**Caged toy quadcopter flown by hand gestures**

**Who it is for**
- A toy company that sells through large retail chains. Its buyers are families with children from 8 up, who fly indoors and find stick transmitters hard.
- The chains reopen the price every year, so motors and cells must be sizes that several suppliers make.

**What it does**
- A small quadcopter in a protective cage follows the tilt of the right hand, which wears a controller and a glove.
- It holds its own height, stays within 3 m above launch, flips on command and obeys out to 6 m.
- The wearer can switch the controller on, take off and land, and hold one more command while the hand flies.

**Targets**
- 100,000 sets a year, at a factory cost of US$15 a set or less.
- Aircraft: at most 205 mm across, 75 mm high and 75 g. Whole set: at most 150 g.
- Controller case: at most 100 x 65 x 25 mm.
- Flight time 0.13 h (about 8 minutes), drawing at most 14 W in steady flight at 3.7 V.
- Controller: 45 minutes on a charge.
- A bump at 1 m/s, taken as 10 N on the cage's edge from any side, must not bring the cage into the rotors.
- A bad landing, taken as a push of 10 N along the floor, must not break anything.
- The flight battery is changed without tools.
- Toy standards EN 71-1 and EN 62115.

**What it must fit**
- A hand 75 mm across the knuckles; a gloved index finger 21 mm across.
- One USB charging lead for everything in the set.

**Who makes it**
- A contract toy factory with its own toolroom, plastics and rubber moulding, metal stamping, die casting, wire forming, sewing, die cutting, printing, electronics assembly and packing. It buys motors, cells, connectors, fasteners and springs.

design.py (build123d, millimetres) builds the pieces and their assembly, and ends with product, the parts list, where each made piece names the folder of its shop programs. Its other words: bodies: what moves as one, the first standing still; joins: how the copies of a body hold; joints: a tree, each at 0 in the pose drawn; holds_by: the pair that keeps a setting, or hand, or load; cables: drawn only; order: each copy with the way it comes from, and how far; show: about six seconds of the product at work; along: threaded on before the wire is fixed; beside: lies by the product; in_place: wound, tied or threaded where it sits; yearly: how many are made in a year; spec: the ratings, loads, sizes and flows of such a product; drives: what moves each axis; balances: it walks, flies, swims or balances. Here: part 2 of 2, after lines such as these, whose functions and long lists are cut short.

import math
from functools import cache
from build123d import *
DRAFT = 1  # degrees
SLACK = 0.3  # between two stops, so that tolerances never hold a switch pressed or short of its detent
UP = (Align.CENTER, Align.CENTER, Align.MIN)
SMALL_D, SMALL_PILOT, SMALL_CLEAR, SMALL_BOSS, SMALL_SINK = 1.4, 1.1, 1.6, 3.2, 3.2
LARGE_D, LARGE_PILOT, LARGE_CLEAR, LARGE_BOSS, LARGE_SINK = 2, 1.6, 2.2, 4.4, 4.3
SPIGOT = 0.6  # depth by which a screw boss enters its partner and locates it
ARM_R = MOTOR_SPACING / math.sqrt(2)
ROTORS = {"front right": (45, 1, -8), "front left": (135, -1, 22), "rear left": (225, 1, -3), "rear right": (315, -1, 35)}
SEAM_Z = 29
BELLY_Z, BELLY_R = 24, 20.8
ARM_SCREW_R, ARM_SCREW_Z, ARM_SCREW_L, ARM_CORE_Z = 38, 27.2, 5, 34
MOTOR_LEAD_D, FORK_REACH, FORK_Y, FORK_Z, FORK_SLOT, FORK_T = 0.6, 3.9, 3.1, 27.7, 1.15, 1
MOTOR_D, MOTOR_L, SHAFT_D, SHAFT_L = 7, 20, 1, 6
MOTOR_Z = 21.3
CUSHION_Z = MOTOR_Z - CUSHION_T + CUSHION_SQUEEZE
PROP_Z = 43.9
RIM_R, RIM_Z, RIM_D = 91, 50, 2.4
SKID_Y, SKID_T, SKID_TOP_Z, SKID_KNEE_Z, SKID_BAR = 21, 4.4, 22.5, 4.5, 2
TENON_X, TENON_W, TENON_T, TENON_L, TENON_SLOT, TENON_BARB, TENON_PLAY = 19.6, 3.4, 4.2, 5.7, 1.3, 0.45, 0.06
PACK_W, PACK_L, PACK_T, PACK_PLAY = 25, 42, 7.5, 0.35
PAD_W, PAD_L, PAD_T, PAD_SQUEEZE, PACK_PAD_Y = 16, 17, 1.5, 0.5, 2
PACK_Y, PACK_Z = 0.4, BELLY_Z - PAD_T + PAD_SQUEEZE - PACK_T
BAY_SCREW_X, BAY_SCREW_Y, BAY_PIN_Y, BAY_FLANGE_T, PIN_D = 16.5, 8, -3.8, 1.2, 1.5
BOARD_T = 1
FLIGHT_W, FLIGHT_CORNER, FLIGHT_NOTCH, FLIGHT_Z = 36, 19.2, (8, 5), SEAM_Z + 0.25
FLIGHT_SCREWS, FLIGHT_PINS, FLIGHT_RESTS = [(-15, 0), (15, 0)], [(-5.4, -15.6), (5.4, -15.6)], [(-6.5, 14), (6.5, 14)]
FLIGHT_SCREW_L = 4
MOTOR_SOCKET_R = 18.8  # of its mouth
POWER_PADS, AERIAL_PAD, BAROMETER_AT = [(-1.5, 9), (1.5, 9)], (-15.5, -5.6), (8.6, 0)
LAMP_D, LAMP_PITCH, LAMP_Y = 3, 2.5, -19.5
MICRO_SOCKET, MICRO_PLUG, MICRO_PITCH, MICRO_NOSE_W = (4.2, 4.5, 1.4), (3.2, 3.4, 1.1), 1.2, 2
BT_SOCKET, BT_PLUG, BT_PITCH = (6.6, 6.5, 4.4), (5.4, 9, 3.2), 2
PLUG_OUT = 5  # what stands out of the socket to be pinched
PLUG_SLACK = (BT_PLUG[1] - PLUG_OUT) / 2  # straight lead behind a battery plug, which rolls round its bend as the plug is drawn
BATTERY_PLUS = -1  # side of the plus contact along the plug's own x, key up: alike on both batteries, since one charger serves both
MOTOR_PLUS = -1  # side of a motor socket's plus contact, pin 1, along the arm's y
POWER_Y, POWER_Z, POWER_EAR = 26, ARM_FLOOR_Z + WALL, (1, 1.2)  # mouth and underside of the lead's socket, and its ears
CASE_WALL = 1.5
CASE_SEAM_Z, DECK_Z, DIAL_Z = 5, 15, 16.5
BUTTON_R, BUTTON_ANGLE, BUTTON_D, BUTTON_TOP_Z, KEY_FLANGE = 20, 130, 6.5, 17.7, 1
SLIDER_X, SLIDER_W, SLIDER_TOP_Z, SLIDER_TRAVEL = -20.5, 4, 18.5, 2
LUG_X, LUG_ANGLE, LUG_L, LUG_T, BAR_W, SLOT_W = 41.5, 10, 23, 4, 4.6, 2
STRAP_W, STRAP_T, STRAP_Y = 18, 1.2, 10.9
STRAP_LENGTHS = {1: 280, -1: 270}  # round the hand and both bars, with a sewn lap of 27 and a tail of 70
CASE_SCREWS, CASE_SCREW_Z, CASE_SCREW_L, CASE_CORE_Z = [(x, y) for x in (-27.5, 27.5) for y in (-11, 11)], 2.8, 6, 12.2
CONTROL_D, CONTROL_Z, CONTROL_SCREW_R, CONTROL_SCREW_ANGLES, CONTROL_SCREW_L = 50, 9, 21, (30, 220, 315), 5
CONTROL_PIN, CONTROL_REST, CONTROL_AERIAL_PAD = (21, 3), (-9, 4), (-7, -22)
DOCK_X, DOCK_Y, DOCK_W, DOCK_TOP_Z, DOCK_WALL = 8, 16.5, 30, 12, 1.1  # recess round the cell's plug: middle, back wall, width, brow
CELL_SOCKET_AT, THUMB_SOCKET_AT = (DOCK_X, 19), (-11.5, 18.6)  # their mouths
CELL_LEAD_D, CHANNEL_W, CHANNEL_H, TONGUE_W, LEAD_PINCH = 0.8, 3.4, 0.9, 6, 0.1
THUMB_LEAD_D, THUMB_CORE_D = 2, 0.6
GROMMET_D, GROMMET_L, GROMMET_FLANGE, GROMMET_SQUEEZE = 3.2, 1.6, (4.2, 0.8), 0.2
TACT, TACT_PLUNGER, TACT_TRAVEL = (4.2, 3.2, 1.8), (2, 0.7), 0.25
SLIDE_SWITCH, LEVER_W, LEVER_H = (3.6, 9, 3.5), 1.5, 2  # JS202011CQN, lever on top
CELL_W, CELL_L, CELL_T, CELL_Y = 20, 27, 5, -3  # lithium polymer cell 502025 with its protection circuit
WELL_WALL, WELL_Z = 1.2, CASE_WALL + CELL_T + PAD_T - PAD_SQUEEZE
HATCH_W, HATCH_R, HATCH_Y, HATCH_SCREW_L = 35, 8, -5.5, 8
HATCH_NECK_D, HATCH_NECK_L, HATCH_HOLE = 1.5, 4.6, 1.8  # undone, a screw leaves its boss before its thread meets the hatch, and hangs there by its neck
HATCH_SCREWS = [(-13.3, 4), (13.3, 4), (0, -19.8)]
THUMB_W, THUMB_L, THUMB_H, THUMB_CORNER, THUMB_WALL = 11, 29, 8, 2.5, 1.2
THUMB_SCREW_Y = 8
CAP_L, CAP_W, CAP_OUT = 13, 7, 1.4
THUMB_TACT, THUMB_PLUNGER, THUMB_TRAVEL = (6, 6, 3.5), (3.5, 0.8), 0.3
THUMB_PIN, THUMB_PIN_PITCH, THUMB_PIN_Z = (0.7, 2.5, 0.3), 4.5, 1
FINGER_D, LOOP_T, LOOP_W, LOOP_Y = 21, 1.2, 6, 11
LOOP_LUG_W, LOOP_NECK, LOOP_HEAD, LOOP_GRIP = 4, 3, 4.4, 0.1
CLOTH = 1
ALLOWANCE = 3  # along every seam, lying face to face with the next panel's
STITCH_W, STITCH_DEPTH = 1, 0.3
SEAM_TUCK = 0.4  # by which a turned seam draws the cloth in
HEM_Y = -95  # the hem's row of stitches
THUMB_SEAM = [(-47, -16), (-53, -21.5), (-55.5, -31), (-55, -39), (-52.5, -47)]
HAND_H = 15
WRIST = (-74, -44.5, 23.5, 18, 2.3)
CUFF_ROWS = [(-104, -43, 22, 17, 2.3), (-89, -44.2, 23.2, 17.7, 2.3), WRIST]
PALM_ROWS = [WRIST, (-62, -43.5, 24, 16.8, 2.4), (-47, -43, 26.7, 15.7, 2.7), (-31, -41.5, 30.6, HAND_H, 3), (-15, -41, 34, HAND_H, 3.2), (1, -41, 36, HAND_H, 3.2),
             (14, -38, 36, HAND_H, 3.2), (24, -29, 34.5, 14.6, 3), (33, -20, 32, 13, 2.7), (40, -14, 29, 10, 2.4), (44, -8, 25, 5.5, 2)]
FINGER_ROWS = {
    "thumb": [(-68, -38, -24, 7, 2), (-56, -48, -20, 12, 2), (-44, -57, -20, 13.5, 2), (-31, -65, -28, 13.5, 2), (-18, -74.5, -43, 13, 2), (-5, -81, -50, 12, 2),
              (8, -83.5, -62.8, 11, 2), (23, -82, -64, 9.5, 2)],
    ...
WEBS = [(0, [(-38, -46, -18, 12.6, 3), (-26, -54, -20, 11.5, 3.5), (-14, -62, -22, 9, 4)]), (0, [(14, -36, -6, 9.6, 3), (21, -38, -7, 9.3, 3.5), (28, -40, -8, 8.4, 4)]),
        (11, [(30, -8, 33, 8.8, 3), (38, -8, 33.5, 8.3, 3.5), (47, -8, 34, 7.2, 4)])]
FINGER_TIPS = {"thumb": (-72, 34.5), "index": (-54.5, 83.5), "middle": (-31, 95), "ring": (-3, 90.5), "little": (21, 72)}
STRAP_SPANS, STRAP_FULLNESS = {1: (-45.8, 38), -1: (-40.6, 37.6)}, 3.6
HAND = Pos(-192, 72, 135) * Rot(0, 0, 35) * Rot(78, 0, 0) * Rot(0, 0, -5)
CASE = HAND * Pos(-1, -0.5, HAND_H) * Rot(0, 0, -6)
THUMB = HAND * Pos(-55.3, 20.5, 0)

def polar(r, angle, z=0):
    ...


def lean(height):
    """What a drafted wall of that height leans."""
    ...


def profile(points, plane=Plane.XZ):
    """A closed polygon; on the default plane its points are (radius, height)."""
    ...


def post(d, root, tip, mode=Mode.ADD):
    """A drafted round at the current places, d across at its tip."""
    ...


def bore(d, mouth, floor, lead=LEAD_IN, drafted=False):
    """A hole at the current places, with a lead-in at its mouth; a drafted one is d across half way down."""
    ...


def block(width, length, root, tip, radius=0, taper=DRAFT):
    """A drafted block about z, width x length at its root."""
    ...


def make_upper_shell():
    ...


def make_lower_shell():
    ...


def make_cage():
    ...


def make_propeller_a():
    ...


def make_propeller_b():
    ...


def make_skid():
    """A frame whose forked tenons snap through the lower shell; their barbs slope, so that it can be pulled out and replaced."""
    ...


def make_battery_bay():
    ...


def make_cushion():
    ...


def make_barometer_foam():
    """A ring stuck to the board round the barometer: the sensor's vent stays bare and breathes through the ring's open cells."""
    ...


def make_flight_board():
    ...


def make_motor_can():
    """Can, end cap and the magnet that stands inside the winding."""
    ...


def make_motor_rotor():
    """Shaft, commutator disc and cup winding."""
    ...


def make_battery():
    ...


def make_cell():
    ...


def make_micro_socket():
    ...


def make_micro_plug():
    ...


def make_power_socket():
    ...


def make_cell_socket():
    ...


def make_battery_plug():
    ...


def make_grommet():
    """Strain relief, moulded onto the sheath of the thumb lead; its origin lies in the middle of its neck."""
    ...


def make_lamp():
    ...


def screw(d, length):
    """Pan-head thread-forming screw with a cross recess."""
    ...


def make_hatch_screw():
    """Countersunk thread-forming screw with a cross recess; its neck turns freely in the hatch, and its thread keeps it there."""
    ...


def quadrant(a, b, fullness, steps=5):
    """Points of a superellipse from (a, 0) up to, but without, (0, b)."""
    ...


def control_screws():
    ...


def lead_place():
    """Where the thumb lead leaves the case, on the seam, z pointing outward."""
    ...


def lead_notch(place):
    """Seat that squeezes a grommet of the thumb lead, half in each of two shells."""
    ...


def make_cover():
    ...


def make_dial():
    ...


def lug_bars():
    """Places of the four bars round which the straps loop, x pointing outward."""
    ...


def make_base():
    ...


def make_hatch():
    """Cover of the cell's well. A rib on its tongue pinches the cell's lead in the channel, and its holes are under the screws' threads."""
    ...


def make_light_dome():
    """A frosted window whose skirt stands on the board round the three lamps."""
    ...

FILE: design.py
def make_button():
    """It stands on the switch, whose dome returns it; its flange only keeps it in. Its face lies under the line from the light dome to the rim, out of a table's reach."""
    stem, r = CONTROL_Z + BOARD_T + TACT[2] + TACT_PLUNGER[1], BUTTON_D / 2
    flange = DECK_Z - SLACK
    low, roof = flange - 1, BUTTON_TOP_Z - 1.3
    with BuildPart() as button:
        revolve(profile([(0, stem), (0.85, stem), (0.85 + lean(roof - stem), roof), (r - 1.1, roof), (r - 1.1 + lean(roof - low), low), (r + KEY_FLANGE, low), (r + KEY_FLANGE, flange), (r, flange),
                         (r - lean(BUTTON_TOP_Z - flange), BUTTON_TOP_Z - 0.4), (r - 0.5, BUTTON_TOP_Z), (0, BUTTON_TOP_Z)]), Axis.Z)
    return button.part


def make_slider():
    low = CONTROL_Z + BOARD_T + SLIDE_SWITCH[2] + 0.1
    with BuildPart() as slider:
        add(block(SLIDER_W + 2 * KEY_FLANGE, SLIDER_W + 2 * (SLIDER_TRAVEL + KEY_FLANGE), low, DECK_Z - 0.2, 1, 0))
        add(block(SLIDER_W, SLIDER_W, DECK_Z - 0.2, SLIDER_TOP_Z, 0.5, DRAFT / 2))
        chamfer(slider.edges().group_by(Axis.Z)[-1], 0.3)
        add(block(LEVER_W + 0.2, LEVER_W + 0.2, low, low + LEVER_H + 0.2, 0, 0), mode=Mode.SUBTRACT)
    return slider.part


def make_control_board():
    with BuildPart() as board:
        with BuildSketch() as outline:
            Circle(CONTROL_D / 2)
            with Locations((DOCK_X, DOCK_Y + DOCK_W / 2)):
                Rectangle(DOCK_W + 2 * (DOCK_WALL + SLACK), DOCK_W + 2 * (DOCK_WALL + SLACK), mode=Mode.SUBTRACT)
            fillet(outline.vertices().filter_by_position(Axis.Y, 1, CONTROL_D), 1)
        extrude(amount=BOARD_T)
        with Locations(control_screws()):
            Hole(LARGE_CLEAR / 2)
        with Locations(CONTROL_PIN):
            Hole((SMALL_CLEAR + 0.1) / 2)
    return board.part


def make_cell_pad():
    with BuildPart() as pad:
        add(block(PAD_W, PAD_L, 0, PAD_T, 1, 0))
    return pad.part


def tactile(size, plunger, travel):
    """Body of a tactile switch."""
    with BuildPart() as switch:
        Box(*size, align=UP)
        bore(plunger[0] + 0.1, size[2], size[2] - 0.6 - travel, 0)
    return switch.part


def make_thumb_switch():
    with BuildPart() as switch:
        add(tactile(THUMB_TACT, THUMB_PLUNGER, THUMB_TRAVEL))
        with Locations((0, (THUMB_TACT[1] + THUMB_PIN[1]) / 2, THUMB_PIN_Z)):
            with GridLocations(THUMB_PIN_PITCH, 0, 2, 1):
                Box(*THUMB_PIN)
    return switch.part


def tactile_plunger(size, plunger):
    with BuildPart() as key:
        with Locations((0, 0, size[2] - 0.6)):
            Cylinder(plunger[0] / 2, plunger[1] + 0.6, align=UP)
    return key.part


def make_slide_switch():
    with BuildPart() as switch:
        Box(*SLIDE_SWITCH, align=UP)
        with Locations((0, 0, SLIDE_SWITCH[2] - 1.5)):
            Box(LEVER_W + 0.1, LEVER_W + SLIDER_TRAVEL, 1.5, align=UP, mode=Mode.SUBTRACT)
    return switch.part


def make_slide_lever():
    with BuildPart() as lever:
        with Locations((0, 0, SLIDE_SWITCH[2] - 1.45)):
            Box(LEVER_W, LEVER_W, LEVER_H + 1.45, align=UP)
    return lever.part


# ======================================================================== thumb unit
def thumb_body(depth=0):
    """One shell of the thumb unit, that deep under its skin."""
    with BuildPart() as solid:
        add(block(THUMB_W - 2 * depth, THUMB_L - 2 * depth, -depth, THUMB_H - depth, THUMB_CORNER - depth))
        fillet(solid.edges().group_by(Axis.Z)[-1], 2 - depth)
    return solid.part


def thumb_lead_place():
    """Where the lead leaves the end of the thumb unit, on the seam, z pointing outward."""
    return Pos(0, THUMB_L / 2 - THUMB_WALL + GROMMET_L / 2) * Rot(-90, 0, 0)


def thumb_notches():
    """Openings across the seam for the cap, the neck of the finger loop and the lead's grommet."""
    with BuildPart() as solid:
        with BuildSketch(Plane.YZ.offset(-THUMB_W / 2 - 1)):
            RectangleRounded(CAP_L + 0.4, CAP_W + 0.4, 2.2)
        extrude(amount=THUMB_WALL + 1.3)
        with Locations((THUMB_W / 2, LOOP_Y - (LOOP_W - LOOP_LUG_W) / 2)):
            Box(2 * THUMB_WALL + 0.6, LOOP_LUG_W + 0.1, LOOP_NECK - LOOP_GRIP)
        add(lead_notch(thumb_lead_place()))
    return solid.part


def thumb_shell():
    """What both shells share: a tub with a cradle for the switch."""
    width, _, depth = THUMB_TACT
    middle = THUMB_W / 2 - THUMB_WALL - 0.2 - depth / 2
    with BuildPart() as cradle:
        with Locations((middle + 0.5, 0)):
            add(block(depth + 3.4, width + 2.6, THUMB_H, 0, 0, DRAFT / 2))
        with Locations((middle, 0)):
            add(block(depth + 0.14, width + 0.14, 0, THUMB_H, 0, DRAFT / 2), mode=Mode.SUBTRACT)
            add(block(depth + 1, THUMB_WALL, THUMB_H, width / 2 + 0.03, 0, DRAFT / 2))
            with Locations((0.5, width / 2)):  # room for both pins and their solder
                Box(depth, 4, THUMB_PIN_PITCH + THUMB_PIN[0] + 0.8, mode=Mode.SUBTRACT)
            with Locations((-depth / 2, 0)):
                Box(3, THUMB_PLUNGER[0] + 0.8, THUMB_PLUNGER[0] + 0.8, mode=Mode.SUBTRACT)
        add(thumb_body(THUMB_WALL / 2), mode=Mode.INTERSECT)
    with BuildPart() as shell:
        add(thumb_body())
        add([thumb_body(THUMB_WALL), thumb_notches()], mode=Mode.SUBTRACT)
        add(cradle.part)
    return shell.part


def thumb_screws():
    return GridLocations(0, 2 * THUMB_SCREW_Y, 1, 2)


def make_thumb_front():
    with BuildPart() as shell:
        add(thumb_shell())
        with thumb_screws():
            post(SMALL_BOSS, THUMB_H - THUMB_WALL / 2, -SPIGOT)
            bore(SMALL_PILOT, -SPIGOT, THUMB_H - 1.5 * THUMB_WALL, 0.15, True)
    return shell.part


def make_thumb_back():
    with BuildPart() as shell:
        add(mirror(thumb_shell(), Plane.XY, mode=Mode.PRIVATE))
        with thumb_screws():
            post(SMALL_SINK + 1.9, THUMB_WALL / 2 - THUMB_H, 0)
            bore(SMALL_BOSS + 0.2, 0, -SPIGOT, 0.1)
            post(SMALL_SINK, -THUMB_H - 1, -SPIGOT - THUMB_WALL, Mode.SUBTRACT)
            bore(SMALL_CLEAR, -THUMB_H, 0, 0)
    return shell.part


def make_thumb_cap():
    """Its stem stands on the switch; its flange, below z = 0, only keeps it in."""
    top = SLACK + THUMB_WALL + CAP_OUT
    stem = 2 * THUMB_WALL + 0.2 + THUMB_TACT[2] + THUMB_PLUNGER[1] - THUMB_W + SLACK
    with BuildPart() as cap:
        add(block(CAP_W, CAP_L, 0, top, 2))
        fillet(cap.edges().group_by(Axis.Z)[-1], 0.8)
        add(block(CAP_W + 2 * KEY_FLANGE, CAP_L + KEY_FLANGE, -1, 0, 2, 0))
        add(block(CAP_W - 2.2, CAP_L - 2.2, -1, top - 1.2, 1), mode=Mode.SUBTRACT)
        post(2.2, top - 1, stem)
    return cap.part


def make_finger_loop():
    """An elastic ring whose barbed lug snaps through a slot in the thumb unit."""
    outer = FINGER_D / 2 + LOOP_T
    barb = -outer - THUMB_WALL - 0.05
    lug = [(0.8 - outer, LOOP_NECK / 2), (barb, LOOP_NECK / 2), (barb, LOOP_HEAD / 2), (barb - 0.4, LOOP_HEAD / 2), (barb - 1.4, LOOP_NECK / 2 - 0.4)]
    with BuildPart() as loop:
        Cylinder(outer, LOOP_W)
        with BuildSketch(Plane.XY.offset(LOOP_W / 2)):
            Polygon(*lug, *[(x, -y) for x, y in reversed(lug)], align=None)
        extrude(amount=LOOP_LUG_W, dir=(0, 0, -1))
        Hole(FINGER_D / 2)
    return loop.part


# ======================================================================== glove and straps
def evenly(rows, count):
    """Rows at even steps, on curves that pass through the given ones and never overshoot them."""
    steps = [math.hypot(b[0] - a[0], b[3] - a[3]) for a, b in zip(rows, rows[1:])]
    rates = [[(v - u) / h for u, v in zip(a, b)] for a, b, h in zip(rows, rows[1:], steps)]
    slopes = [rates[0], *([2 * p * q / (p + q) if p * q > 0 else 0 for p, q in zip(a, b)] for a, b in zip(rates, rates[1:])), rates[-1]]
    out = []
    for i in range(count):
        s, k = i * sum(steps) / (count - 1), 0
        while k < len(steps) - 1 and s > steps[k]:
            s, k = s - steps[k], k + 1
        t, h = s / steps[k], steps[k]
        out.append([(1 + 2 * t) * (1 - t) ** 2 * a + t * (1 - t) ** 2 * h * p + t * t * (3 - 2 * t) * b + t * t * (t - 1) * h * q for a, b, p, q in zip(rows[k], rows[k + 1], slopes[k], slopes[k + 1])])
    return out


def arc_over(y, left, right, height, fullness, foot, tuck=0):
    """Half a section of the hand, standing at height foot and drawn in there by tuck."""
    middle, half, full = (right + left) / 2, (right - left) / 2, (8 * 0.5 ** (1 / fullness) - 4) / 3
    side = [(half - tuck, foot), (half - lean(2 * height), height * full), (half * full, height)]
    poles = [(middle + x, y, z) for x, z in side + [(-x, z) for x, z in reversed(side)]]
    return Face(Wire([Edge.make_bspline(poles, [0, 0, 0, 0, 1, 1, 2, 2, 2, 2], 3), Edge.make_line(poles[-1], poles[0])]))


def limb(rows, depth=0, tip=None, past=(0, 0)):
    """Back half of a part of the hand, that deep under the cloth's face; a room reaches past the seam plane, and past its open ends."""
    rows = list(rows)
    if tip:
        y, left, right, height, fullness = rows[-1]
        for share in (0.4, 0.7, 0.88, 0.97):
            size, middle = math.sqrt(1 - share**2), (left + right) / 2 * (1 - share) + tip[0] * share
            rows.append((y + (tip[1] - y) * share, middle - (right - left) / 2 * size, middle + (right - left) / 2 * size, height * size, fullness))
    rows, faces = evenly(rows, min(2 * len(rows), 22)), []
    for k, (y, left, right, height, fullness) in enumerate(rows):
        before, after = rows[max(k - 1, 0)], rows[min(k + 1, len(rows) - 1)]
        slopes = [(after[i] - before[i]) / (after[0] - before[0]) for i in (1, 2, 3)]
        closing = -slopes[2] / math.hypot(1, slopes[2]) if slopes[2] < -0.2 else 0
        inward = [depth * max(math.hypot(1, s) - abs(s) * closing, 0.4) for s in slopes]
        y += past[0] * (k == 0) + past[1] * (k == len(rows) - 1) - depth * closing
        faces.append(arc_over(y, left + inward[0], right - inward[1], height - inward[2], fullness, -0.3 * depth, 0 if depth else SEAM_TUCK))
    with BuildPart() as solid:
        loft(faces)
    return solid.part


@cache
def hand(depth=0):
    with BuildPart() as solid:
        add(limb(PALM_ROWS, depth, past=(-depth, -depth / 4)))
        for name, rows in FINGER_ROWS.items():
            add(limb(rows, depth, FINGER_TIPS[name]))
        for angle, rows in WEBS:
            add(limb(rows, depth, past=(0, -0.8 * depth)).rotate(Axis.Z, angle))
    return solid.part


def between_allowances(rows, tip=None, past=(0, 0)):
    """Outline, in the seam plane, of what the turned-in allowances leave open under a part of the hand."""
    inset = CLOTH + ALLOWANCE
    rows = evenly(rows, 2 * len(rows))
    rows[0][0] += past[0]
    rows[-1][0] += past[1]
    lefts, rights = [(row[1] + inset, row[0]) for row in rows], [(row[2] - inset, row[0]) for row in rows]
    with BuildSketch() as outline:
        with BuildLine():
            if tip:
                Spline(*lefts, (tip[0], tip[1] - inset - 1), *reversed(rights))
            else:
                Spline(*lefts)
                Line(lefts[-1], rights[-1])
                Spline(*rights)
            Line(rights[0], lefts[0])
        make_face()
    return outline.sketch


def across_wrist(y, thickness):
    """A slice of space across the wrist."""
    _, left, right, height, _ = WRIST
    return Pos((left + right) / 2, y) * block(2 * (right - left), thickness, -height, 2 * height, 0, 0)


def lining(room, opening, side):
    """The room inside a panel on that side of the wrist seam: it stops on the allowances, and only the gap between them goes through."""
    y, left, right, height, fullness = WRIST
    inset = CLOTH + ALLOWANCE
    with BuildPart() as solid:
        add(room)
        add(across_wrist(y - side * CLOTH, 4 * CLOTH), mode=Mode.SUBTRACT)
        extrude(arc_over(y - side * CLOTH, left + inset, right - inset, height - inset, fullness, 0), 3 * CLOTH, dir=(0, side, 0))
        split(bisect_by=Plane.XY.offset(CLOTH))
        extrude(opening, 2 * CLOTH, dir=(0, 0, 1))
    return solid.part


@cache
def hand_room():
    """The edge of the allowance runs in one smooth line from wrist to wrist, round every finger and crotch."""
    with BuildSketch() as parts:
        add(between_allowances(PALM_ROWS[:-1], past=(-1, 0)))
        add([between_allowances(rows, FINGER_TIPS[name]) for name, rows in FINGER_ROWS.items()])
        for angle, (root, _, end) in WEBS:
            reach = end[0] - CLOTH - ALLOWANCE
            Polygon((root[1], root[0]), (root[2], root[0]), (end[2], reach), (end[1], reach), align=None, rotation=angle)
    wrist, *others = parts.face().outer_wire().edges().sort_by(Axis.Y)
    edge = Wire(others)
    spans = round(edge.length / (CLOTH + ALLOWANCE))
    line = Edge.make_bspline([edge @ (k / (spans + 2)) for k in range(spans + 3)], [0, 0, 0, *range(spans + 1), spans, spans, spans], 3)
    return lining(hand(CLOTH), Face(Wire([line, wrist])), 1)


def stitches(points):
    """The furrow that a seam draws along points on the cloth."""
    with BuildLine() as path:
        Spline(*points)
    with BuildPart() as furrow:
        with BuildSketch(Plane(path.line @ 0, z_dir=path.line % 0)):
            Circle(STITCH_W / 2)
        sweep(path=path.line)
    return furrow.part


@cache
def make_glove_back():
    seam = Spline(THUMB_SEAM)
    hits = [max(hand().find_intersection_points(Axis(seam @ (k / 16), (0, 0, 1))), key=lambda hit: hit[0].Z) for k in range(17)]
    furrow = stitches([at + normal * (STITCH_W / 2 - STITCH_DEPTH) for at, normal in hits])
    with BuildPart() as panel:
        add(hand())
        add([hand_room(), furrow], mode=Mode.SUBTRACT)
    return panel.part


def make_glove_palm():
    with BuildPart() as panel:
        add(mirror(make_glove_back(), Plane.XY, mode=Mode.PRIVATE))
    return panel.part


def cuff_room():
    return lining(limb(CUFF_ROWS, CLOTH, past=(-1, 1)), between_allowances(CUFF_ROWS, past=(-1, 1)), -1)


def make_cuff_half():
    with BuildPart() as furrow:
        add(across_wrist(HEM_Y, STITCH_W))
        add(limb(CUFF_ROWS, STITCH_DEPTH), mode=Mode.SUBTRACT)
    with BuildPart() as panel:
        add(limb(CUFF_ROWS))
        add([cuff_room(), furrow.part], mode=Mode.SUBTRACT)
    return panel.part


def strap(side):
    """Hook-and-loop webbing, looped round a bar at each end and led under the palm, where its tail hooks back on it."""
    left, right = STRAP_SPANS[side]
    bars = sorted((bar for bar in lug_bars() if bar.position.Y * side > 0), key=lambda bar: bar.position.X)
    y, hip = bars[0].position.Y, -0.6 * HAND_H

    def run(more):
        middle, under = (left + right) / 2, quadrant((right - left) / 2 + more, HAND_H + more, STRAP_FULLNESS, 6)
        points = [(middle - x, y, -HAND_H - z) for x, z in under] + [(middle, y, -2 * HAND_H - more)] + [(middle + x, y, -HAND_H - z) for x, z in reversed(under)]
        return [Edge.make_line((left - more, y, hip), points[0]), Edge.make_spline(points, [Vector(0, 0, -1), Vector(0, 0, 1)]), Edge.make_line(points[-1], (right + more, y, hip))]

    ends = [Edge.make_line((x, y, hip), (x + way * STRAP_T, y, hip)) for x, way in ((left, -1), (right, 1))]
    with BuildPart() as tail:
        tips = [Edge.make_line((x, y, hip), (x + way * 2 * STRAP_T, y, hip)) for x, way in ((left, -1), (right, 1))]
        extrude(Face(Wire(run(0) + run(2 * STRAP_T) + tips)), STRAP_W / 2, both=True)
        split(bisect_by=Plane.YZ.offset((left + right) / 2))
    with BuildPart() as webbing:
        extrude(Face(Wire(run(0) + run(STRAP_T) + ends)), STRAP_W / 2, both=True)
        split(bisect_by=Plane.YZ.offset((left + right) / 2), keep=Keep.BOTTOM)
        add(tail.part)
        for bar, end in zip(bars, ends):
            turn = side * LUG_ANGLE * (1 if bar.position.X > 0 else -1)
            leave = (bar * Pos(BAR_W / 2 - 1.4, 0, CASE_SEAM_Z - LUG_T - STRAP_T / 2)).position
            loft([Face.make_rect(STRAP_T, STRAP_W, Plane(end @ 0.5)), Face.make_rect(1.2 * STRAP_T, STRAP_W - 0.2, Plane(leave, x_dir=polar(1, turn), z_dir=(0, 0, 1)))])
            with BuildSketch(Plane(bar * Plane.XZ.location)):
                with Locations((0, CASE_SEAM_Z - LUG_T / 2)):
                    RectangleRounded(BAR_W + 2 * STRAP_T, LUG_T + 2 * STRAP_T, STRAP_T + 0.5)
                    RectangleRounded(BAR_W, LUG_T, 0.5, mode=Mode.SUBTRACT)
            extrude(amount=STRAP_W / 2, both=True)
    return webbing.part


def make_front_strap():
    return strap(1)


def make_rear_strap():
    return strap(-1)


# ======================================================================== places
def flipped(x, y, z):
    """Place of a screw that is driven upward, or of a part that hangs under a board."""
    return Pos(x, y, z) * Rot(0, 180, 0)


ARMS = [Rot(0, 0, angle) for angle, _, _ in ROTORS.values()]
MOTORS = [arm * Pos(ARM_R, 0, MOTOR_Z) for arm in ARMS]
PROPS = [Pos(polar(ARM_R, angle, PROP_Z)) * Rot(0, 0, blades) for angle, _, blades in ROTORS.values()]
MOTOR_SOCKETS = [arm * Pos(MOTOR_SOCKET_R, 0, FLIGHT_Z + BOARD_T) * Rot(0, 0, -90) for arm in ARMS]
POWER_SOCKET = Pos(0, POWER_Y, POWER_Z)
CELL_SOCKET, THUMB_SOCKET = (CASE * flipped(*at, CONTROL_Z) for at in (CELL_SOCKET_AT, THUMB_SOCKET_AT))
BUTTON = CASE * Pos(polar(BUTTON_R, BUTTON_ANGLE))
TAKEOFF_SWITCH = BUTTON * Pos(0, 0, CONTROL_Z + BOARD_T)
POWER_SWITCH = CASE * Pos(SLIDER_X, 0, CONTROL_Z + BOARD_T)
THUMB_SWITCH = THUMB * Pos(THUMB_W / 2 - THUMB_WALL - 0.2, 0) * Rot(0, -90, 0)
THUMB_CAP = THUMB * Pos(THUMB_WALL - THUMB_W / 2 + SLACK, 0) * Rot(0, -90, 0)
GROMMETS = [THUMB * thumb_lead_place(), CASE * lead_place()]
PADS = [Pos(0, PACK_PAD_Y, BELLY_Z - PAD_T), CASE * Pos(0, CELL_Y, WELL_Z - PAD_T)]
FINGER_LOOP = THUMB * Pos(THUMB_W / 2 + FINGER_D / 2 + LOOP_T, LOOP_Y) * Rot(90, 0, 0)
ARM_SCREW_PLACES = [arm * flipped(ARM_SCREW_R, 0, ARM_SCREW_Z) for arm in ARMS]
THUMB_SCREW_PLACES = [THUMB * flipped(0, y, -SPIGOT - THUMB_WALL) for y in (-THUMB_SCREW_Y, THUMB_SCREW_Y)]
FLIGHT_SCREW_PLACES = [Pos(x, y, FLIGHT_Z + BOARD_T) for x, y in FLIGHT_SCREWS]
BAY_SCREW_PLACES = [flipped(x, y, BELLY_Z - BAY_FLANGE_T) for x in (-BAY_SCREW_X, BAY_SCREW_X) for y in (-BAY_SCREW_Y, BAY_SCREW_Y)]

if __name__ == "__main__":
    upper_shell, lower_shell, cage, battery_bay, skid = make_upper_shell(), make_lower_shell(), make_cage(), make_battery_bay(), make_skid()
    propeller_a, propeller_b, motor_can, motor_rotor, cushion = make_propeller_a(), make_propeller_b(), make_motor_can(), make_motor_rotor(), make_cushion()
    flight_board, barometer_foam, lamp, battery = make_flight_board(), make_barometer_foam(), make_lamp(), make_battery()
    micro_socket, micro_plug, power_socket, cell_socket, battery_plug = make_micro_socket(), make_micro_plug(), make_power_socket(), make_cell_socket(), make_battery_plug()
    cover, base, dial, hatch, light_dome, button, slider = make_cover(), make_base(), make_dial(), make_hatch(), make_light_dome(), make_button(), make_slider()
    control_board, cell, cell_pad, slide_switch, slide_lever = make_control_board(), make_cell(), make_cell_pad(), make_slide_switch(), make_slide_lever()
    takeoff_switch, takeoff_plunger = tactile(TACT, TACT_PLUNGER, TACT_TRAVEL), tactile_plunger(TACT, TACT_PLUNGER)
    thumb_switch, thumb_plunger = make_thumb_switch(), tactile_plunger(THUMB_TACT, THUMB_PLUNGER)
    thumb_front, thumb_back, thumb_cap, finger_loop, grommet = make_thumb_front(), make_thumb_back(), make_thumb_cap(), make_finger_loop(), make_grommet()
    glove_back, glove_palm, cuff_half, front_strap, rear_strap = make_glove_back(), make_glove_palm(), make_cuff_half(), make_front_strap(), make_rear_strap()
    shell_screw, short_screw = screw(SMALL_D, ARM_SCREW_L), screw(SMALL_D, FLIGHT_SCREW_L)
    case_screw, board_screw, hatch_screw = screw(LARGE_D, CASE_SCREW_L), screw(LARGE_D, CONTROL_SCREW_L), make_hatch_screw()
    assembly = Compound(children=[
        Location((0, 0, 0)) * lower_shell,  # Lower shell-1
        Location((0, 0, 0)) * upper_shell,  # Upper shell-1
        Location((0, 0, 0)) * cage,  # Cage-1
        Location((0, 0, 0)) * battery_bay,  # Battery bay-1
        *[Pos(0, y) * skid for y in (-SKID_Y, SKID_Y)],  # Skid
        *[place * motor_can for place in MOTORS[1::2]],  # CW motor
        *[place * motor_rotor for place in MOTORS[1::2]],  # CW rotor
        *[place * propeller_a for place in PROPS[1::2]],  # Propeller A
        *[place * motor_can for place in MOTORS[::2]],  # CCW motor
        *[place * motor_rotor for place in MOTORS[::2]],  # CCW rotor
        *[place * propeller_b for place in PROPS[::2]],  # Propeller B
        *[arm * Pos(ARM_R, 0, CUSHION_Z) * cushion for arm in ARMS],  # Motor cushion
        Location((0, 0, FLIGHT_Z)) * flight_board,  # Flight board-1
        Location((*BAROMETER_AT, FLIGHT_Z + BOARD_T)) * barometer_foam,  # Barometer foam-1
        Location((0, LAMP_Y, SEAM_Z), (90, 0, 0)) * lamp,  # Tail lamp-1
        *[place * micro_socket for place in MOTOR_SOCKETS + [THUMB_SOCKET]],  # Micro socket
        *[place * micro_plug for place in MOTOR_SOCKETS + [THUMB_SOCKET]],  # Micro plug
        POWER_SOCKET * power_socket,  # Power socket-1
        *[place * battery_plug for place in (POWER_SOCKET, CELL_SOCKET)],  # Battery plug
        Location((0, PACK_Y, PACK_Z)) * battery,  # Battery-1
        *[place * shell_screw for place in ARM_SCREW_PLACES + THUMB_SCREW_PLACES + BAY_SCREW_PLACES],  # Shell screw
        *[place * short_screw for place in FLIGHT_SCREW_PLACES],  # Short screw
        CASE * cover,  # Controller cover-1
        CASE * base,  # Controller base-1
        CASE * Pos(0, 0, DIAL_Z) * dial,  # Dial-1
        CASE * light_dome,  # Light dome-1
        BUTTON * button,  # Take-off button-1
        CASE * Pos(SLIDER_X, SLIDER_TRAVEL / 2) * slider,  # Power slider-1
        CASE * Pos(0, 0, CONTROL_Z) * control_board,  # Controller board-1
        TAKEOFF_SWITCH * takeoff_switch,  # Take-off switch-1
        TAKEOFF_SWITCH * takeoff_plunger,  # Take-off plunger-1
        POWER_SWITCH * slide_switch,  # Power switch-1
        POWER_SWITCH * Pos(0, SLIDER_TRAVEL / 2) * slide_lever,  # Power switch lever-1
        CELL_SOCKET * cell_socket,  # Cell socket-1
        CASE * Pos(0, CELL_Y, CASE_WALL) * cell,  # Cell-1
        *[place * cell_pad for place in PADS],  # Cell pad
        CASE * hatch,  # Cell hatch-1
        *[CASE * flipped(x, y, 0) * hatch_screw for x, y in HATCH_SCREWS],  # Hatch screw
        *[CASE * flipped(x, y, CASE_SCREW_Z) * case_screw for x, y in CASE_SCREWS],  # Case screw
        *[CASE * flipped(x, y, CONTROL_Z) * board_screw for x, y in control_screws()],  # Board screw
        THUMB * thumb_front,  # Thumb front shell-1
        THUMB * thumb_back,  # Thumb back shell-1
        THUMB_CAP * thumb_cap,  # Thumb cap-1
        THUMB_SWITCH * thumb_switch,  # Thumb switch-1
        THUMB_SWITCH * thumb_plunger,  # Thumb plunger-1
        FINGER_LOOP * finger_loop,  # Finger loop-1
        *[place * grommet for place in GROMMETS],  # Grommet
        HAND * glove_back,  # Glove back-1
        HAND * glove_palm,  # Glove palm-1
        *[HAND * turn * cuff_half for turn in (Pos(), flipped(WRIST[1] + WRIST[2], 0, 0))],  # Cuff half
        CASE * front_strap,  # Front strap-1
        CASE * rear_strap,  # Rear strap-1
    ])


# ======================================================================== product
def point(place, *local):
    return [round(v, 3) for v in (place * Pos(*local)).position]


def way(place, *local):
    return [round(v, 6) for v in ((place * Pos(*local)).position - place.position).normalized()]


def copies(name, *numbers):
    return [f"{name}-{n}" for n in numbers or (1,)]


def made(folder, material, finish, **more):
    return {"folder": folder, "material": material, "finish": finish, **more}


def bought(name, material, finish, grams, **more):
    return {"bought": name, "material": material, "finish": finish, "grams": grams, **more}


def put(names, toward, travel=30, place=Pos()):
    return {"put": names, "from": way(place, *toward), "travel": travel}


def lead(place, d, colour, *stations):
    """A wire through (point, direction) stations given in the frame of place."""
    return {"d": d, "finish": f"{colour} plastic", "through": [["airframe", point(place, *at), way(place, *along)] for at, along in stations]}

def motor_lead(arm, side, colour):
    """From the motor's end cap, up between the ribs, through both forks and past the skid's tenon to its plug."""
    rise, apart, laid = ARM_R - MOTOR_D / 2 - 0.45, side * MOTOR_LEAD_D / 2, FORK_Z + MOTOR_LEAD_D / 2 + 0.1
    inward = (-1, 0, 0)
    return lead(arm, MOTOR_LEAD_D, colour, ((ARM_R - 1, side * 2.35, MOTOR_Z), (0, 0, -1)), ((ARM_R - 2.3, side * 1.1, MOTOR_Z - 1.8), (-3, -2 * side, 0)), ((rise, side * 0.5, MOTOR_Z), (0, 0, 1)),
                ((rise, side * 0.5, laid - 2.2), (0, 0, 1)), ((rise - 2.2, 0.5 + apart, laid), (-1, 0.4, 0)), ((ARM_SCREW_R + FORK_REACH, FORK_Y + apart, laid), inward),
                ((ARM_SCREW_R, FORK_Y + 0.3 + apart, laid), inward), ((ARM_SCREW_R - FORK_REACH, FORK_Y + apart, laid), inward), ((math.hypot(TENON_X, SKID_Y), FORK_Y + 2.1 + apart, SEAM_Z + 1), (-1, 0, 0.3)),
                ((MOTOR_SOCKET_R, side * MICRO_PITCH / 2, FLIGHT_Z + BOARD_T + MICRO_SOCKET[2] - MICRO_PLUG[2] / 2), inward))


def power_leads(pole, colour):
    """AWG 22, plus (1) or minus (-1): the aircraft's lead from its socket to the board, and the battery's to its plug."""
    side, top = pole * BATTERY_PLUS, FLIGHT_Z + BOARD_T
    x, z, (pad_x, pad_y) = side * BT_PITCH / 2, POWER_Z + BT_SOCKET[2] / 2, POWER_PADS[pole < 0]
    rear, low = POWER_Y + PLUG_OUT, PACK_Z + PACK_T / 2
    turn = rear + PLUG_SLACK
    return [lead(Pos(), 1.3, colour, ((x, POWER_Y - BT_SOCKET[1], z), (0, -1, 0)), ((x, pad_y + 6.9, top + 0.5), (0, -1, 1.05)), (((x + pad_x) / 2, pad_y + 3.5, top + 2.05), (side * 0.08, -1, 0)),
                 ((pad_x, pad_y, top), (0, -1, -1.7))),
            lead(Pos(), 1.3, colour, ((x, PACK_Y + PACK_L / 2, low), (0, 1, 0)), ((x, turn, low), (0, 1, 0)), ((x, turn + (z - low) / 2, (z + low) / 2), (0, 0, 1)), ((x, turn, z), (0, -1, 0)),
                 ((x, rear, z), (0, -1, 0)))]


def cell_lead(pole, colour):
    """Plus (1) or minus (-1): from the cell along the hatch's tongue, under the socket and up into its plug, which hangs upside down."""
    x, z, rear = DOCK_X - pole * BATTERY_PLUS * BT_PITCH / 2, CONTROL_Z - BT_SOCKET[2] / 2, CELL_SOCKET_AT[1] + PLUG_OUT
    low, turn = CASE_WALL + CHANNEL_H / 2, rear + PLUG_SLACK
    return lead(CASE, CELL_LEAD_D, colour, ((x, CELL_Y + CELL_L / 2, low), (0, 1, 0)), ((x, turn, low), (0, 1, 0)), ((x, turn + (z - low) / 2, (z + low) / 2), (0, 0, 1)), ((x, turn, z), (0, -1, 0)),
                ((x, rear, z), (0, -1, 0)))


def thumb_lead(side):
    """One core of the thumb lead: from a pin of the switch, past the screw boss and inside the sheath to its plug."""
    apart, pin_x, pin_z = side * (THUMB_CORE_D / 2 + 0.05), THUMB_W / 2 - THUMB_WALL - 0.2 - THUMB_PIN_Z, side * THUMB_PIN_PITCH / 2
    inside = lead(THUMB, THUMB_CORE_D, "black", ((pin_x - 0.4, THUMB_TACT[1] / 2 + 1.2, pin_z), (0, 1, 0.8 - side * 0.8)), ((2.25, THUMB_SCREW_Y, 0.9 + apart), (0, 1, 0)),
                  ((1.5, THUMB_SCREW_Y + 2.4, 0.7 + apart), (-0.7, 1, -0.2)))
    sheathed = [[body, [x, y, round(z + apart, 3)], along] for body, (x, y, z), along in thumb_sheath()["through"]]
    plug = lead(THUMB_SOCKET, THUMB_CORE_D, "black", ((side * MICRO_PITCH / 2, 0, MICRO_SOCKET[2] - MICRO_PLUG[2] / 2), (0, -1, 0)))
    return {**inside, "through": inside["through"] + sheathed + plug["through"]}


def thumb_sheath():
    """From grommet to grommet, in an arch over the index finger that is long enough for a fist."""
    end = GROMMET_L / 2 + GROMMET_FLANGE[1]
    parts = [lead(GROMMETS[0], THUMB_LEAD_D, "black", ((0, 0, -end), (0, 0, 1)), ((0, 0, end), (0, 0, 1))),
             lead(THUMB, THUMB_LEAD_D, "black", ((0, 22, 6.3), (0, 0, 1)), ((3, 19, 22), (0.4, -0.2, 1)), ((23, 15.5, 38), (1, -0.1, 0))),
             lead(CASE, THUMB_LEAD_D, "black", ((-14.5, 34.8, CASE_SEAM_Z + 6), (0.35, 0, -1))),
             lead(GROMMETS[1], THUMB_LEAD_D, "black", ((0, 0, end), (0, 0, -1)), ((0, 0, -end), (0, 0, -1)))]
    return {**parts[0], "through": [station for part in parts for station in part["through"]]}


def aerials():
    """Quarter-wave wires, 31 mm long, soldered at one end and free at the other."""
    (x, y), top = AERIAL_PAD, FLIGHT_Z + BOARD_T
    (u, v), deck = CONTROL_AERIAL_PAD, CONTROL_Z + BOARD_T
    return [lead(Pos(), 0.5, "grey", ((x, y, top), (0, 0, 1)), ((x + 1, y + 3, top + 4), (0.2, 1, 0.1)), ((x + 4, y + 17, top + 5), (1, 1, 0)), ((x + 14, y + 18, top + 6.4), (1, 0, 0))),
            lead(CASE, 0.5, "grey", ((u, v, deck), (0, 0, 1)), ((u + 3, v, deck + 3.4), (1, 0, 0)), ((u + 15, v + 0.5, deck + 4), (1, 0.3, 0)), ((u + 26, v + 8, deck + 4.4), (1, 1.5, 0)))]


BLACK, RED = "#141416 plastic", "#c8143c plastic"
MOTOR_RPM = 50000
MOTOR = f"coreless motor 7 x 20, 3.7 V 2.1 A {MOTOR_RPM} rpm, {{}}"
TAKEOFF_TACT, THUMB_TACT_NAME, SLIDE = "tactile switch 4.2 x 3.2 x 2.5 SMD, 1.6 N", "tactile switch 6 x 6 x 4.3, two side pins, 1.6 N", "slide switch DPDT 9 x 3.6, top lever, through-hole, 0.3 A"
# Rotor: motor can, motor rotor, propeller
DRIVES = {name: [f"{piece}-{k // 2 + 1}" for piece in (("CCW motor", "CCW rotor", "Propeller B") if sense > 0 else ("CW motor", "CW rotor", "Propeller A"))]
          for k, (name, (_, sense, _)) in enumerate(ROTORS.items())}
LEAD_COLOURS = {-1: ("red", "blue"), 1: ("white", "black")}  # plus, minus
ABOVE, BELOW, AHEAD, OUTWARD = (0, 0, 1), (0, 0, -1), (0, 1, 0), (1, 0, 0)


def spin(turns):
    return {name: sense * 360 * turns for name, (_, sense, _) in ROTORS.items()}


product = {
    "name": "Gesture-controlled caged mini drone with glove controller",
    "yearly": 100000,
    "pieces": {
        "Lower shell": made("lower_shell", "ABS", BLACK),
        "Upper shell": made("upper_shell", "ABS", BLACK),
        "Cage": made("cage", "PA6", RED),
        "Battery bay": made("battery_bay", "PA6", RED),
        "Skid": made("skid", "PA6", RED),
        "Propeller A": made("propeller_a", "PP", RED),
        "Propeller B": made("propeller_b", "PP", RED),
        "Motor cushion": made("cushion", "rubber NR", "black rubber"),
        "Flight board": made("flight_board", "FR4", "green plastic"),
        "Barometer foam": made("barometer_foam", "foam", "dark grey foam"),
        "CW motor": bought(MOTOR.format("clockwise"), "steel", "nickel", 2.8),
        "CW rotor": bought(MOTOR.format("clockwise"), "copper", "steel", 0.7),
        "CCW motor": bought(MOTOR.format("anticlockwise"), "steel", "nickel", 2.8),
        "CCW rotor": bought(MOTOR.format("anticlockwise"), "copper", "steel", 0.7),
        "Tail lamp": {"bought": "LED 3", "finish": "#4060ff plastic"},
        "Battery": bought("lithium polymer pack 752540, 3.7 V 500 mAh 25C, with 10 A protection circuit", "lithium polymer", "aluminium", 14),
        "Micro socket": bought("socket Pico-EZmate 1.2 mm 2-pin, top entry SMD, 3 A", "PA6", "white plastic", 0.04),
        "Micro plug": bought("keyed plug Pico-EZmate 1.2 mm 2-pin, 3 A", "PA6", "white plastic", 0.03),
        "Power socket": bought("in-line socket BT2.0 2-pin, 9 A, with panel ears", "PA6", "white plastic", 0.3),
        "Battery plug": bought("keyed plug BT2.0 2-pin, 9 A", "PA6", "white plastic", 0.3),
        "Shell screw": {"bought": f"TAPPING {SMALL_D}x{ARM_SCREW_L}"},
        "Short screw": {"bought": f"TAPPING {SMALL_D}x{FLIGHT_SCREW_L}"},
        "Controller cover": made("cover", "ABS", BLACK),
        "Controller base": made("base", "ABS", BLACK),
        "Dial": made("dial", "ABS", "#8e2232 plastic"),
        "Light dome": made("light_dome", "PC", "#2f7a3a plastic"),
        "Take-off button": made("button", "ABS", BLACK),
        "Power slider": made("slider", "ABS", BLACK),
        "Controller board": made("control_board", "FR4", "green plastic"),
        "Cell pad": made("cell_pad", "foam", "dark grey foam"),
        "Cell hatch": made("hatch", "ABS", BLACK),
        "Take-off switch": bought(TAKEOFF_TACT, "PA6", "steel", 0.05),
        "Take-off plunger": bought(TAKEOFF_TACT, "PA6", BLACK, 0.005),
        "Power switch": bought(SLIDE, "PA6", "steel", 0.25),
        "Power switch lever": bought(SLIDE, "PA6", BLACK, 0.01),
        "Cell socket": bought("socket BT2.0 2-pin, right angle, through-hole", "PA6", "white plastic", 0.3),
        "Cell": bought("lithium polymer cell 502025, 3.7 V 180 mAh, with protection circuit", "lithium polymer", "aluminium", 4.6),
        "Hatch screw": bought(f"captive countersunk tapping screw {LARGE_D} x {HATCH_SCREW_L}, necked, cross recess", "steel", "zinc steel", 0.15,
                              threads=[{"male": True, "d": LARGE_D, "pitch": -0.8, "from": [0, 0, -HATCH_NECK_L], "to": [0, 0, -HATCH_SCREW_L]}]),
        "Case screw": {"bought": f"TAPPING {LARGE_D}x{CASE_SCREW_L}"},
        "Board screw": {"bought": f"TAPPING {LARGE_D}x{CONTROL_SCREW_L}"},
        "Thumb front shell": made("thumb_front", "ABS", BLACK),
        "Thumb back shell": made("thumb_back", "ABS", BLACK),
        "Thumb cap": made("thumb_cap", "ABS", BLACK),
        "Thumb switch": bought(THUMB_TACT_NAME, "PA6", BLACK, 0.2),
        "Thumb plunger": bought(THUMB_TACT_NAME, "PA6", BLACK, 0.02),
        "Finger loop": made("finger_loop", "TPE", "black rubber"),
        "Grommet": bought(f"strain relief, {GROMMET_D} mm neck, moulded onto a {THUMB_LEAD_D} mm two-core lead", "TPE", "black rubber", 0.03),
        "Glove back": made("glove_back", "fabric", "black fabric"),
        "Glove palm": made("glove_palm", "fabric", "black fabric"),
        "Cuff half": made("cuff_half", "fabric", "#a82840 fabric"),
        "Front strap": bought(f"hook-and-loop webbing strap {STRAP_W} x {STRAP_LENGTHS[1]}", "fabric", "#2a2a2e fabric", 2.8),
        "Rear strap": bought(f"hook-and-loop webbing strap {STRAP_W} x {STRAP_LENGTHS[-1]}", "fabric", "#2a2a2e fabric", 2.7),
    },
    "bodies": {
        "airframe": ["Lower shell-1"],
        **{f"{name} rotor": parts[1:] for name, parts in DRIVES.items()},
        "take-off button": ["Take-off button-1", "Take-off plunger-1"],
        "power slider": ["Power slider-1", "Power switch lever-1"],
        "thumb button": ["Thumb cap-1", "Thumb plunger-1"],
    },
    "joins": [
        *[[can, "Lower shell-1", "press"] for can, _, _ in DRIVES.values()],
        *[[prop, rotor, "press"] for _, rotor, prop in DRIVES.values()],
        *[[name, "Lower shell-1", "snap"] for name in copies("Skid", 1, 2)],
        *[[name, "Lower shell-1", "glue"] for name in copies("Motor cushion", 1, 2, 3, 4)],
        ["Cage-1", "Upper shell-1", "snap"],
        ["Battery-1", "Battery bay-1", "snap"],
        ["Barometer foam-1", "Flight board-1", "glue"],
        *[[name, "Flight board-1", "solder"] for name in copies("Micro socket", 1, 2, 3, 4) + ["Tail lamp-1"]],
        # Plugs hold by their contacts and friction latches, and pull out by hand
        *[[f"Micro plug-{n}", f"Micro socket-{n}", "press"] for n in range(1, 6)],
        ["Battery plug-1", "Power socket-1", "press"],
        ["Battery plug-2", "Cell socket-1", "press"],
        *[[name, "Controller board-1", "solder"] for name in ("Micro socket-5", "Cell socket-1", "Take-off switch-1", "Power switch-1")],
        ["Dial-1", "Controller cover-1", "glue"],
        ["Cell pad-1", "Lower shell-1", "glue"],
        ["Cell pad-2", "Controller base-1", "glue"],
        ["Finger loop-1", "Thumb front shell-1", "snap"],
        ["Glove palm-1", "Glove back-1", "sew"],
        ["Cuff half-1", "Glove back-1", "sew"],
        ["Cuff half-2", "Glove palm-1", "sew"],
        ["Cuff half-1", "Cuff half-2", "sew"],
        # One end of each strap is sewn in a loop round its bar, and the other folds back on its hook-and-loop, which sets the length
        *[[name, "Controller base-1", "sew"] for name in ("Front strap-1", "Rear strap-1")],
    ],
    "joints": [
        *[{"name": name, "type": "hinge", "on": "airframe", "moves": f"{name} rotor", "at": point(place, 0, 0, MOTOR_L), "axis": [0, 0, 1]} for name, place in zip(ROTORS, MOTORS)],
        {"name": "take-off", "type": "slide", "on": "airframe", "moves": "take-off button", "at": point(BUTTON, 0, 0, DECK_Z), "axis": way(CASE, *BELOW), "range": [0, TACT_TRAVEL],
         "holds_by": ["Take-off plunger-1", "Take-off switch-1"]},
        {"name": "power", "type": "slide", "on": "airframe", "moves": "power slider", "at": point(CASE, SLIDER_X, SLIDER_TRAVEL / 2, DECK_Z), "axis": way(CASE, *AHEAD), "range": [-SLIDER_TRAVEL, 0],
         "holds_by": ["Power switch lever-1", "Power switch-1"]},
        {"name": "thumb", "type": "slide", "on": "airframe", "moves": "thumb button", "at": point(THUMB_CAP, 0, 0, 0), "axis": way(THUMB, *OUTWARD), "range": [0, THUMB_TRAVEL],
         "holds_by": ["Thumb plunger-1", "Thumb switch-1"]},
    ],
    # Each rotor hovers at 21,300 rpm with 17.5 g of thrust and 1.4 A, and gives 27 g at 26,500 rpm, 2.1 A and 3.3 V; speed is the motor's, unloaded.
    # With 0.06 ohm in pack, plug and shunt that holds down to 3.87 V, half charge; at 3.7 V it is 25 g, and a low pack locks the flips out.
    "drives": [{"joint": name, "by": parts[:2], "rated": 0.0009, "peak": 0.0014, "speed": MOTOR_RPM * 6, "brake": False} for name, parts in DRIVES.items()],
    "balances": True,
    "beside": ["Glove back-1"],
    # Aircraft supply: Battery, 3.7 V, 3.6 A in hover and 8.4 A for the second of a flip, by its 9 A plug and the power lead to J1 of the flight board; unplugging is the switch.
    #   3.7 V rail: each motor, 2.1 A peak, by its two leads and 3 A plug to J2 to J5 (red or white on pin 1, plus), switched by Q1 to Q4 (5 A each); tail lamp, 7 mA, on D5.
    #   Shunt R30 in the return gives U2 the current: it holds the sum to 8.4 A, and cuts all four motors within 0.1 s when a jammed rotor (4.7 A) draws more than its throttle explains.
    #   3.0 V rail: regulator U1, 40 mA: processor U2, inertial sensor U3, barometer U4, radio U5 with its aerial on J9.
    # Controller supply: Cell, 3.7 V, 0.2 A peak, by its plug to J1 of the controller board, through the power switch SW1.
    #   3.7 V rail: three colour lamps. 3.0 V rail: processor, inertial sensor, radio with its aerial on J9.
    #   Inputs: take-off switch SW2, which by radio also lands the aircraft and stops the rotors; thumb switch by its sheathed lead and plug to J2.
    # Either battery is unplugged and charged on the set's USB lead, which has the charger, set to 0.18 A, in its plug and is a loose accessory
    "cables": [
        *[motor_lead(arm, side, colour) for arm, (_, sense, _) in zip(ARMS, ROTORS.values()) for side, colour in zip((MOTOR_PLUS, -MOTOR_PLUS), LEAD_COLOURS[sense])],
        *power_leads(1, "red"), *power_leads(-1, "black"),
        cell_lead(1, "red"), cell_lead(-1, "black"), thumb_lead(1), thumb_lead(-1), thumb_sheath(), *aerials(),
    ],
    "order": [
        {"put": ["Lower shell-1"]},
        put(copies("Motor cushion", 1, 2, 3, 4), ABOVE),
        *[put(parts[:2], ABOVE) for parts in DRIVES.values()],
        {"group": "flight board", "steps": [{"put": ["Flight board-1"]}, put(copies("Micro socket", 1, 2, 3, 4), ABOVE), put(["Tail lamp-1"], BELOW), put(["Barometer foam-1"], ABOVE)]},
        put(["@flight board"], ABOVE),
        put(copies("Short screw", 1, 2), ABOVE),
        put(["Power socket-1"], ABOVE),
        put(copies("Micro plug", 1, 2, 3, 4), ABOVE),
        put(["Upper shell-1"], ABOVE),
        put(copies("Shell screw", 1, 2, 3, 4), BELOW),
        put(["Cell pad-1"], BELOW),
        put(["Battery bay-1"], BELOW),
        put(copies("Shell screw", 7, 8, 9, 10), BELOW),
        put(copies("Skid", 1, 2), BELOW),
        put(["Cage-1"], ABOVE),
        *[{"put": parts[2:], "path": [[0, 0, 7], point(arm, 20, 0, 0), [0, 0, 30]]} for arm, parts in zip(ARMS, DRIVES.values())],
        put(["Battery-1"], AHEAD, 60),
        put(["Battery plug-1"], AHEAD, 10),
        # The thumb lead comes finished, with switch, grommets and plug: each end drops into a seam, and the closed thumb unit hangs on it while the controller is built.
        {"group": "thumb unit", "steps": [
            {"put": ["Thumb front shell-1"]},
            put(["Grommet-1"], BELOW, 30, THUMB),
            put(["Thumb switch-1", "Thumb plunger-1"], BELOW, 30, THUMB),
            put(["Thumb cap-1"], BELOW, 30, THUMB),
            put(["Thumb back shell-1"], BELOW, 30, THUMB),
            put(copies("Shell screw", 5, 6), BELOW, 30, THUMB),
            put(["Finger loop-1"], OUTWARD, 10, THUMB)]},
        {"group": "controller", "steps": [
            {"put": ["Controller cover-1"]},
            put(["Dial-1"], ABOVE, 30, CASE),
            put(["Light dome-1", "Take-off button-1", "Power slider-1"], BELOW, 30, CASE),
            {"group": "controller board", "steps": [
                {"put": ["Controller board-1"]},
                put(["Take-off switch-1", "Take-off plunger-1"], ABOVE, 30, CASE),
                put(["Power switch-1", "Power switch lever-1"], ABOVE, 30, CASE),
                put(["Cell socket-1", "Micro socket-5"], BELOW, 30, CASE)]},
            put(["@controller board"], BELOW, 30, CASE),
            put(copies("Board screw", 1, 2, 3), BELOW, 30, CASE),
            put(["Micro plug-5", "Grommet-2"], BELOW, 30, CASE),
            put(["Controller base-1"], BELOW, 30, CASE),
            put(copies("Case screw", 1, 2, 3, 4), BELOW, 30, CASE),
            put(["Cell pad-2"], BELOW, 30, CASE),
            put(["Cell-1"], BELOW, 30, CASE),
            put(["Cell hatch-1"], BELOW, 30, CASE),
            put(copies("Hatch screw", 1, 2, 3), BELOW, 30, CASE),
            put(["Battery plug-2"], AHEAD, 20, CASE)]},
        {"group": "glove", "steps": [{"put": ["Glove back-1"]}, put(["Glove palm-1"], BELOW, 30, HAND), put(["Cuff half-1"], ABOVE, 30, HAND), put(["Cuff half-2"], BELOW, 30, HAND)]},
        put(["@glove"], ABOVE),
        {"put": ["@thumb unit"], "along": "Glove back-1"},
        put(["@controller"], ABOVE, 30, CASE),
        {"put": ["Front strap-1", "Rear strap-1"], "in_place": "threaded"},
    ],
    "show": [
        {"move": {"power": -SLIDER_TRAVEL}, "seconds": 0.4},
        {"move": {"power": 0}, "light": True, "seconds": 0.4},
        {"move": {"take-off": TACT_TRAVEL}, "seconds": 0.3},
        {"move": {"take-off": 0, **spin(1)}, "seconds": 1},
        {"move": {"thumb": THUMB_TRAVEL, **spin(6)}, "seconds": 2, "steady": True},
        {"move": {"thumb": 0, **spin(10)}, "seconds": 2, "steady": True},
    ],
    "spec": {"grams": 135, "volts": 3.7, "watts": 14, "run_hours": 0.13,
             "loads": [{"on": "Cage-1", "newtons": 10, "way": [-1, 0, 0], "at": [RIM_R, 0, RIM_Z]},  # a bump at 1 m/s, between two rotors
                       {"on": "Cage-1", "newtons": 10, "way": way(ARMS[0], -1, 0, 0), "at": point(ARMS[0], RIM_R, 0, RIM_Z)},  # and in line with an arm
                       {"on": "Skid-1", "newtons": 10, "way": [0, 1, 0], "at": [0, -SKID_Y, SKID_BAR / 2]}]},
}
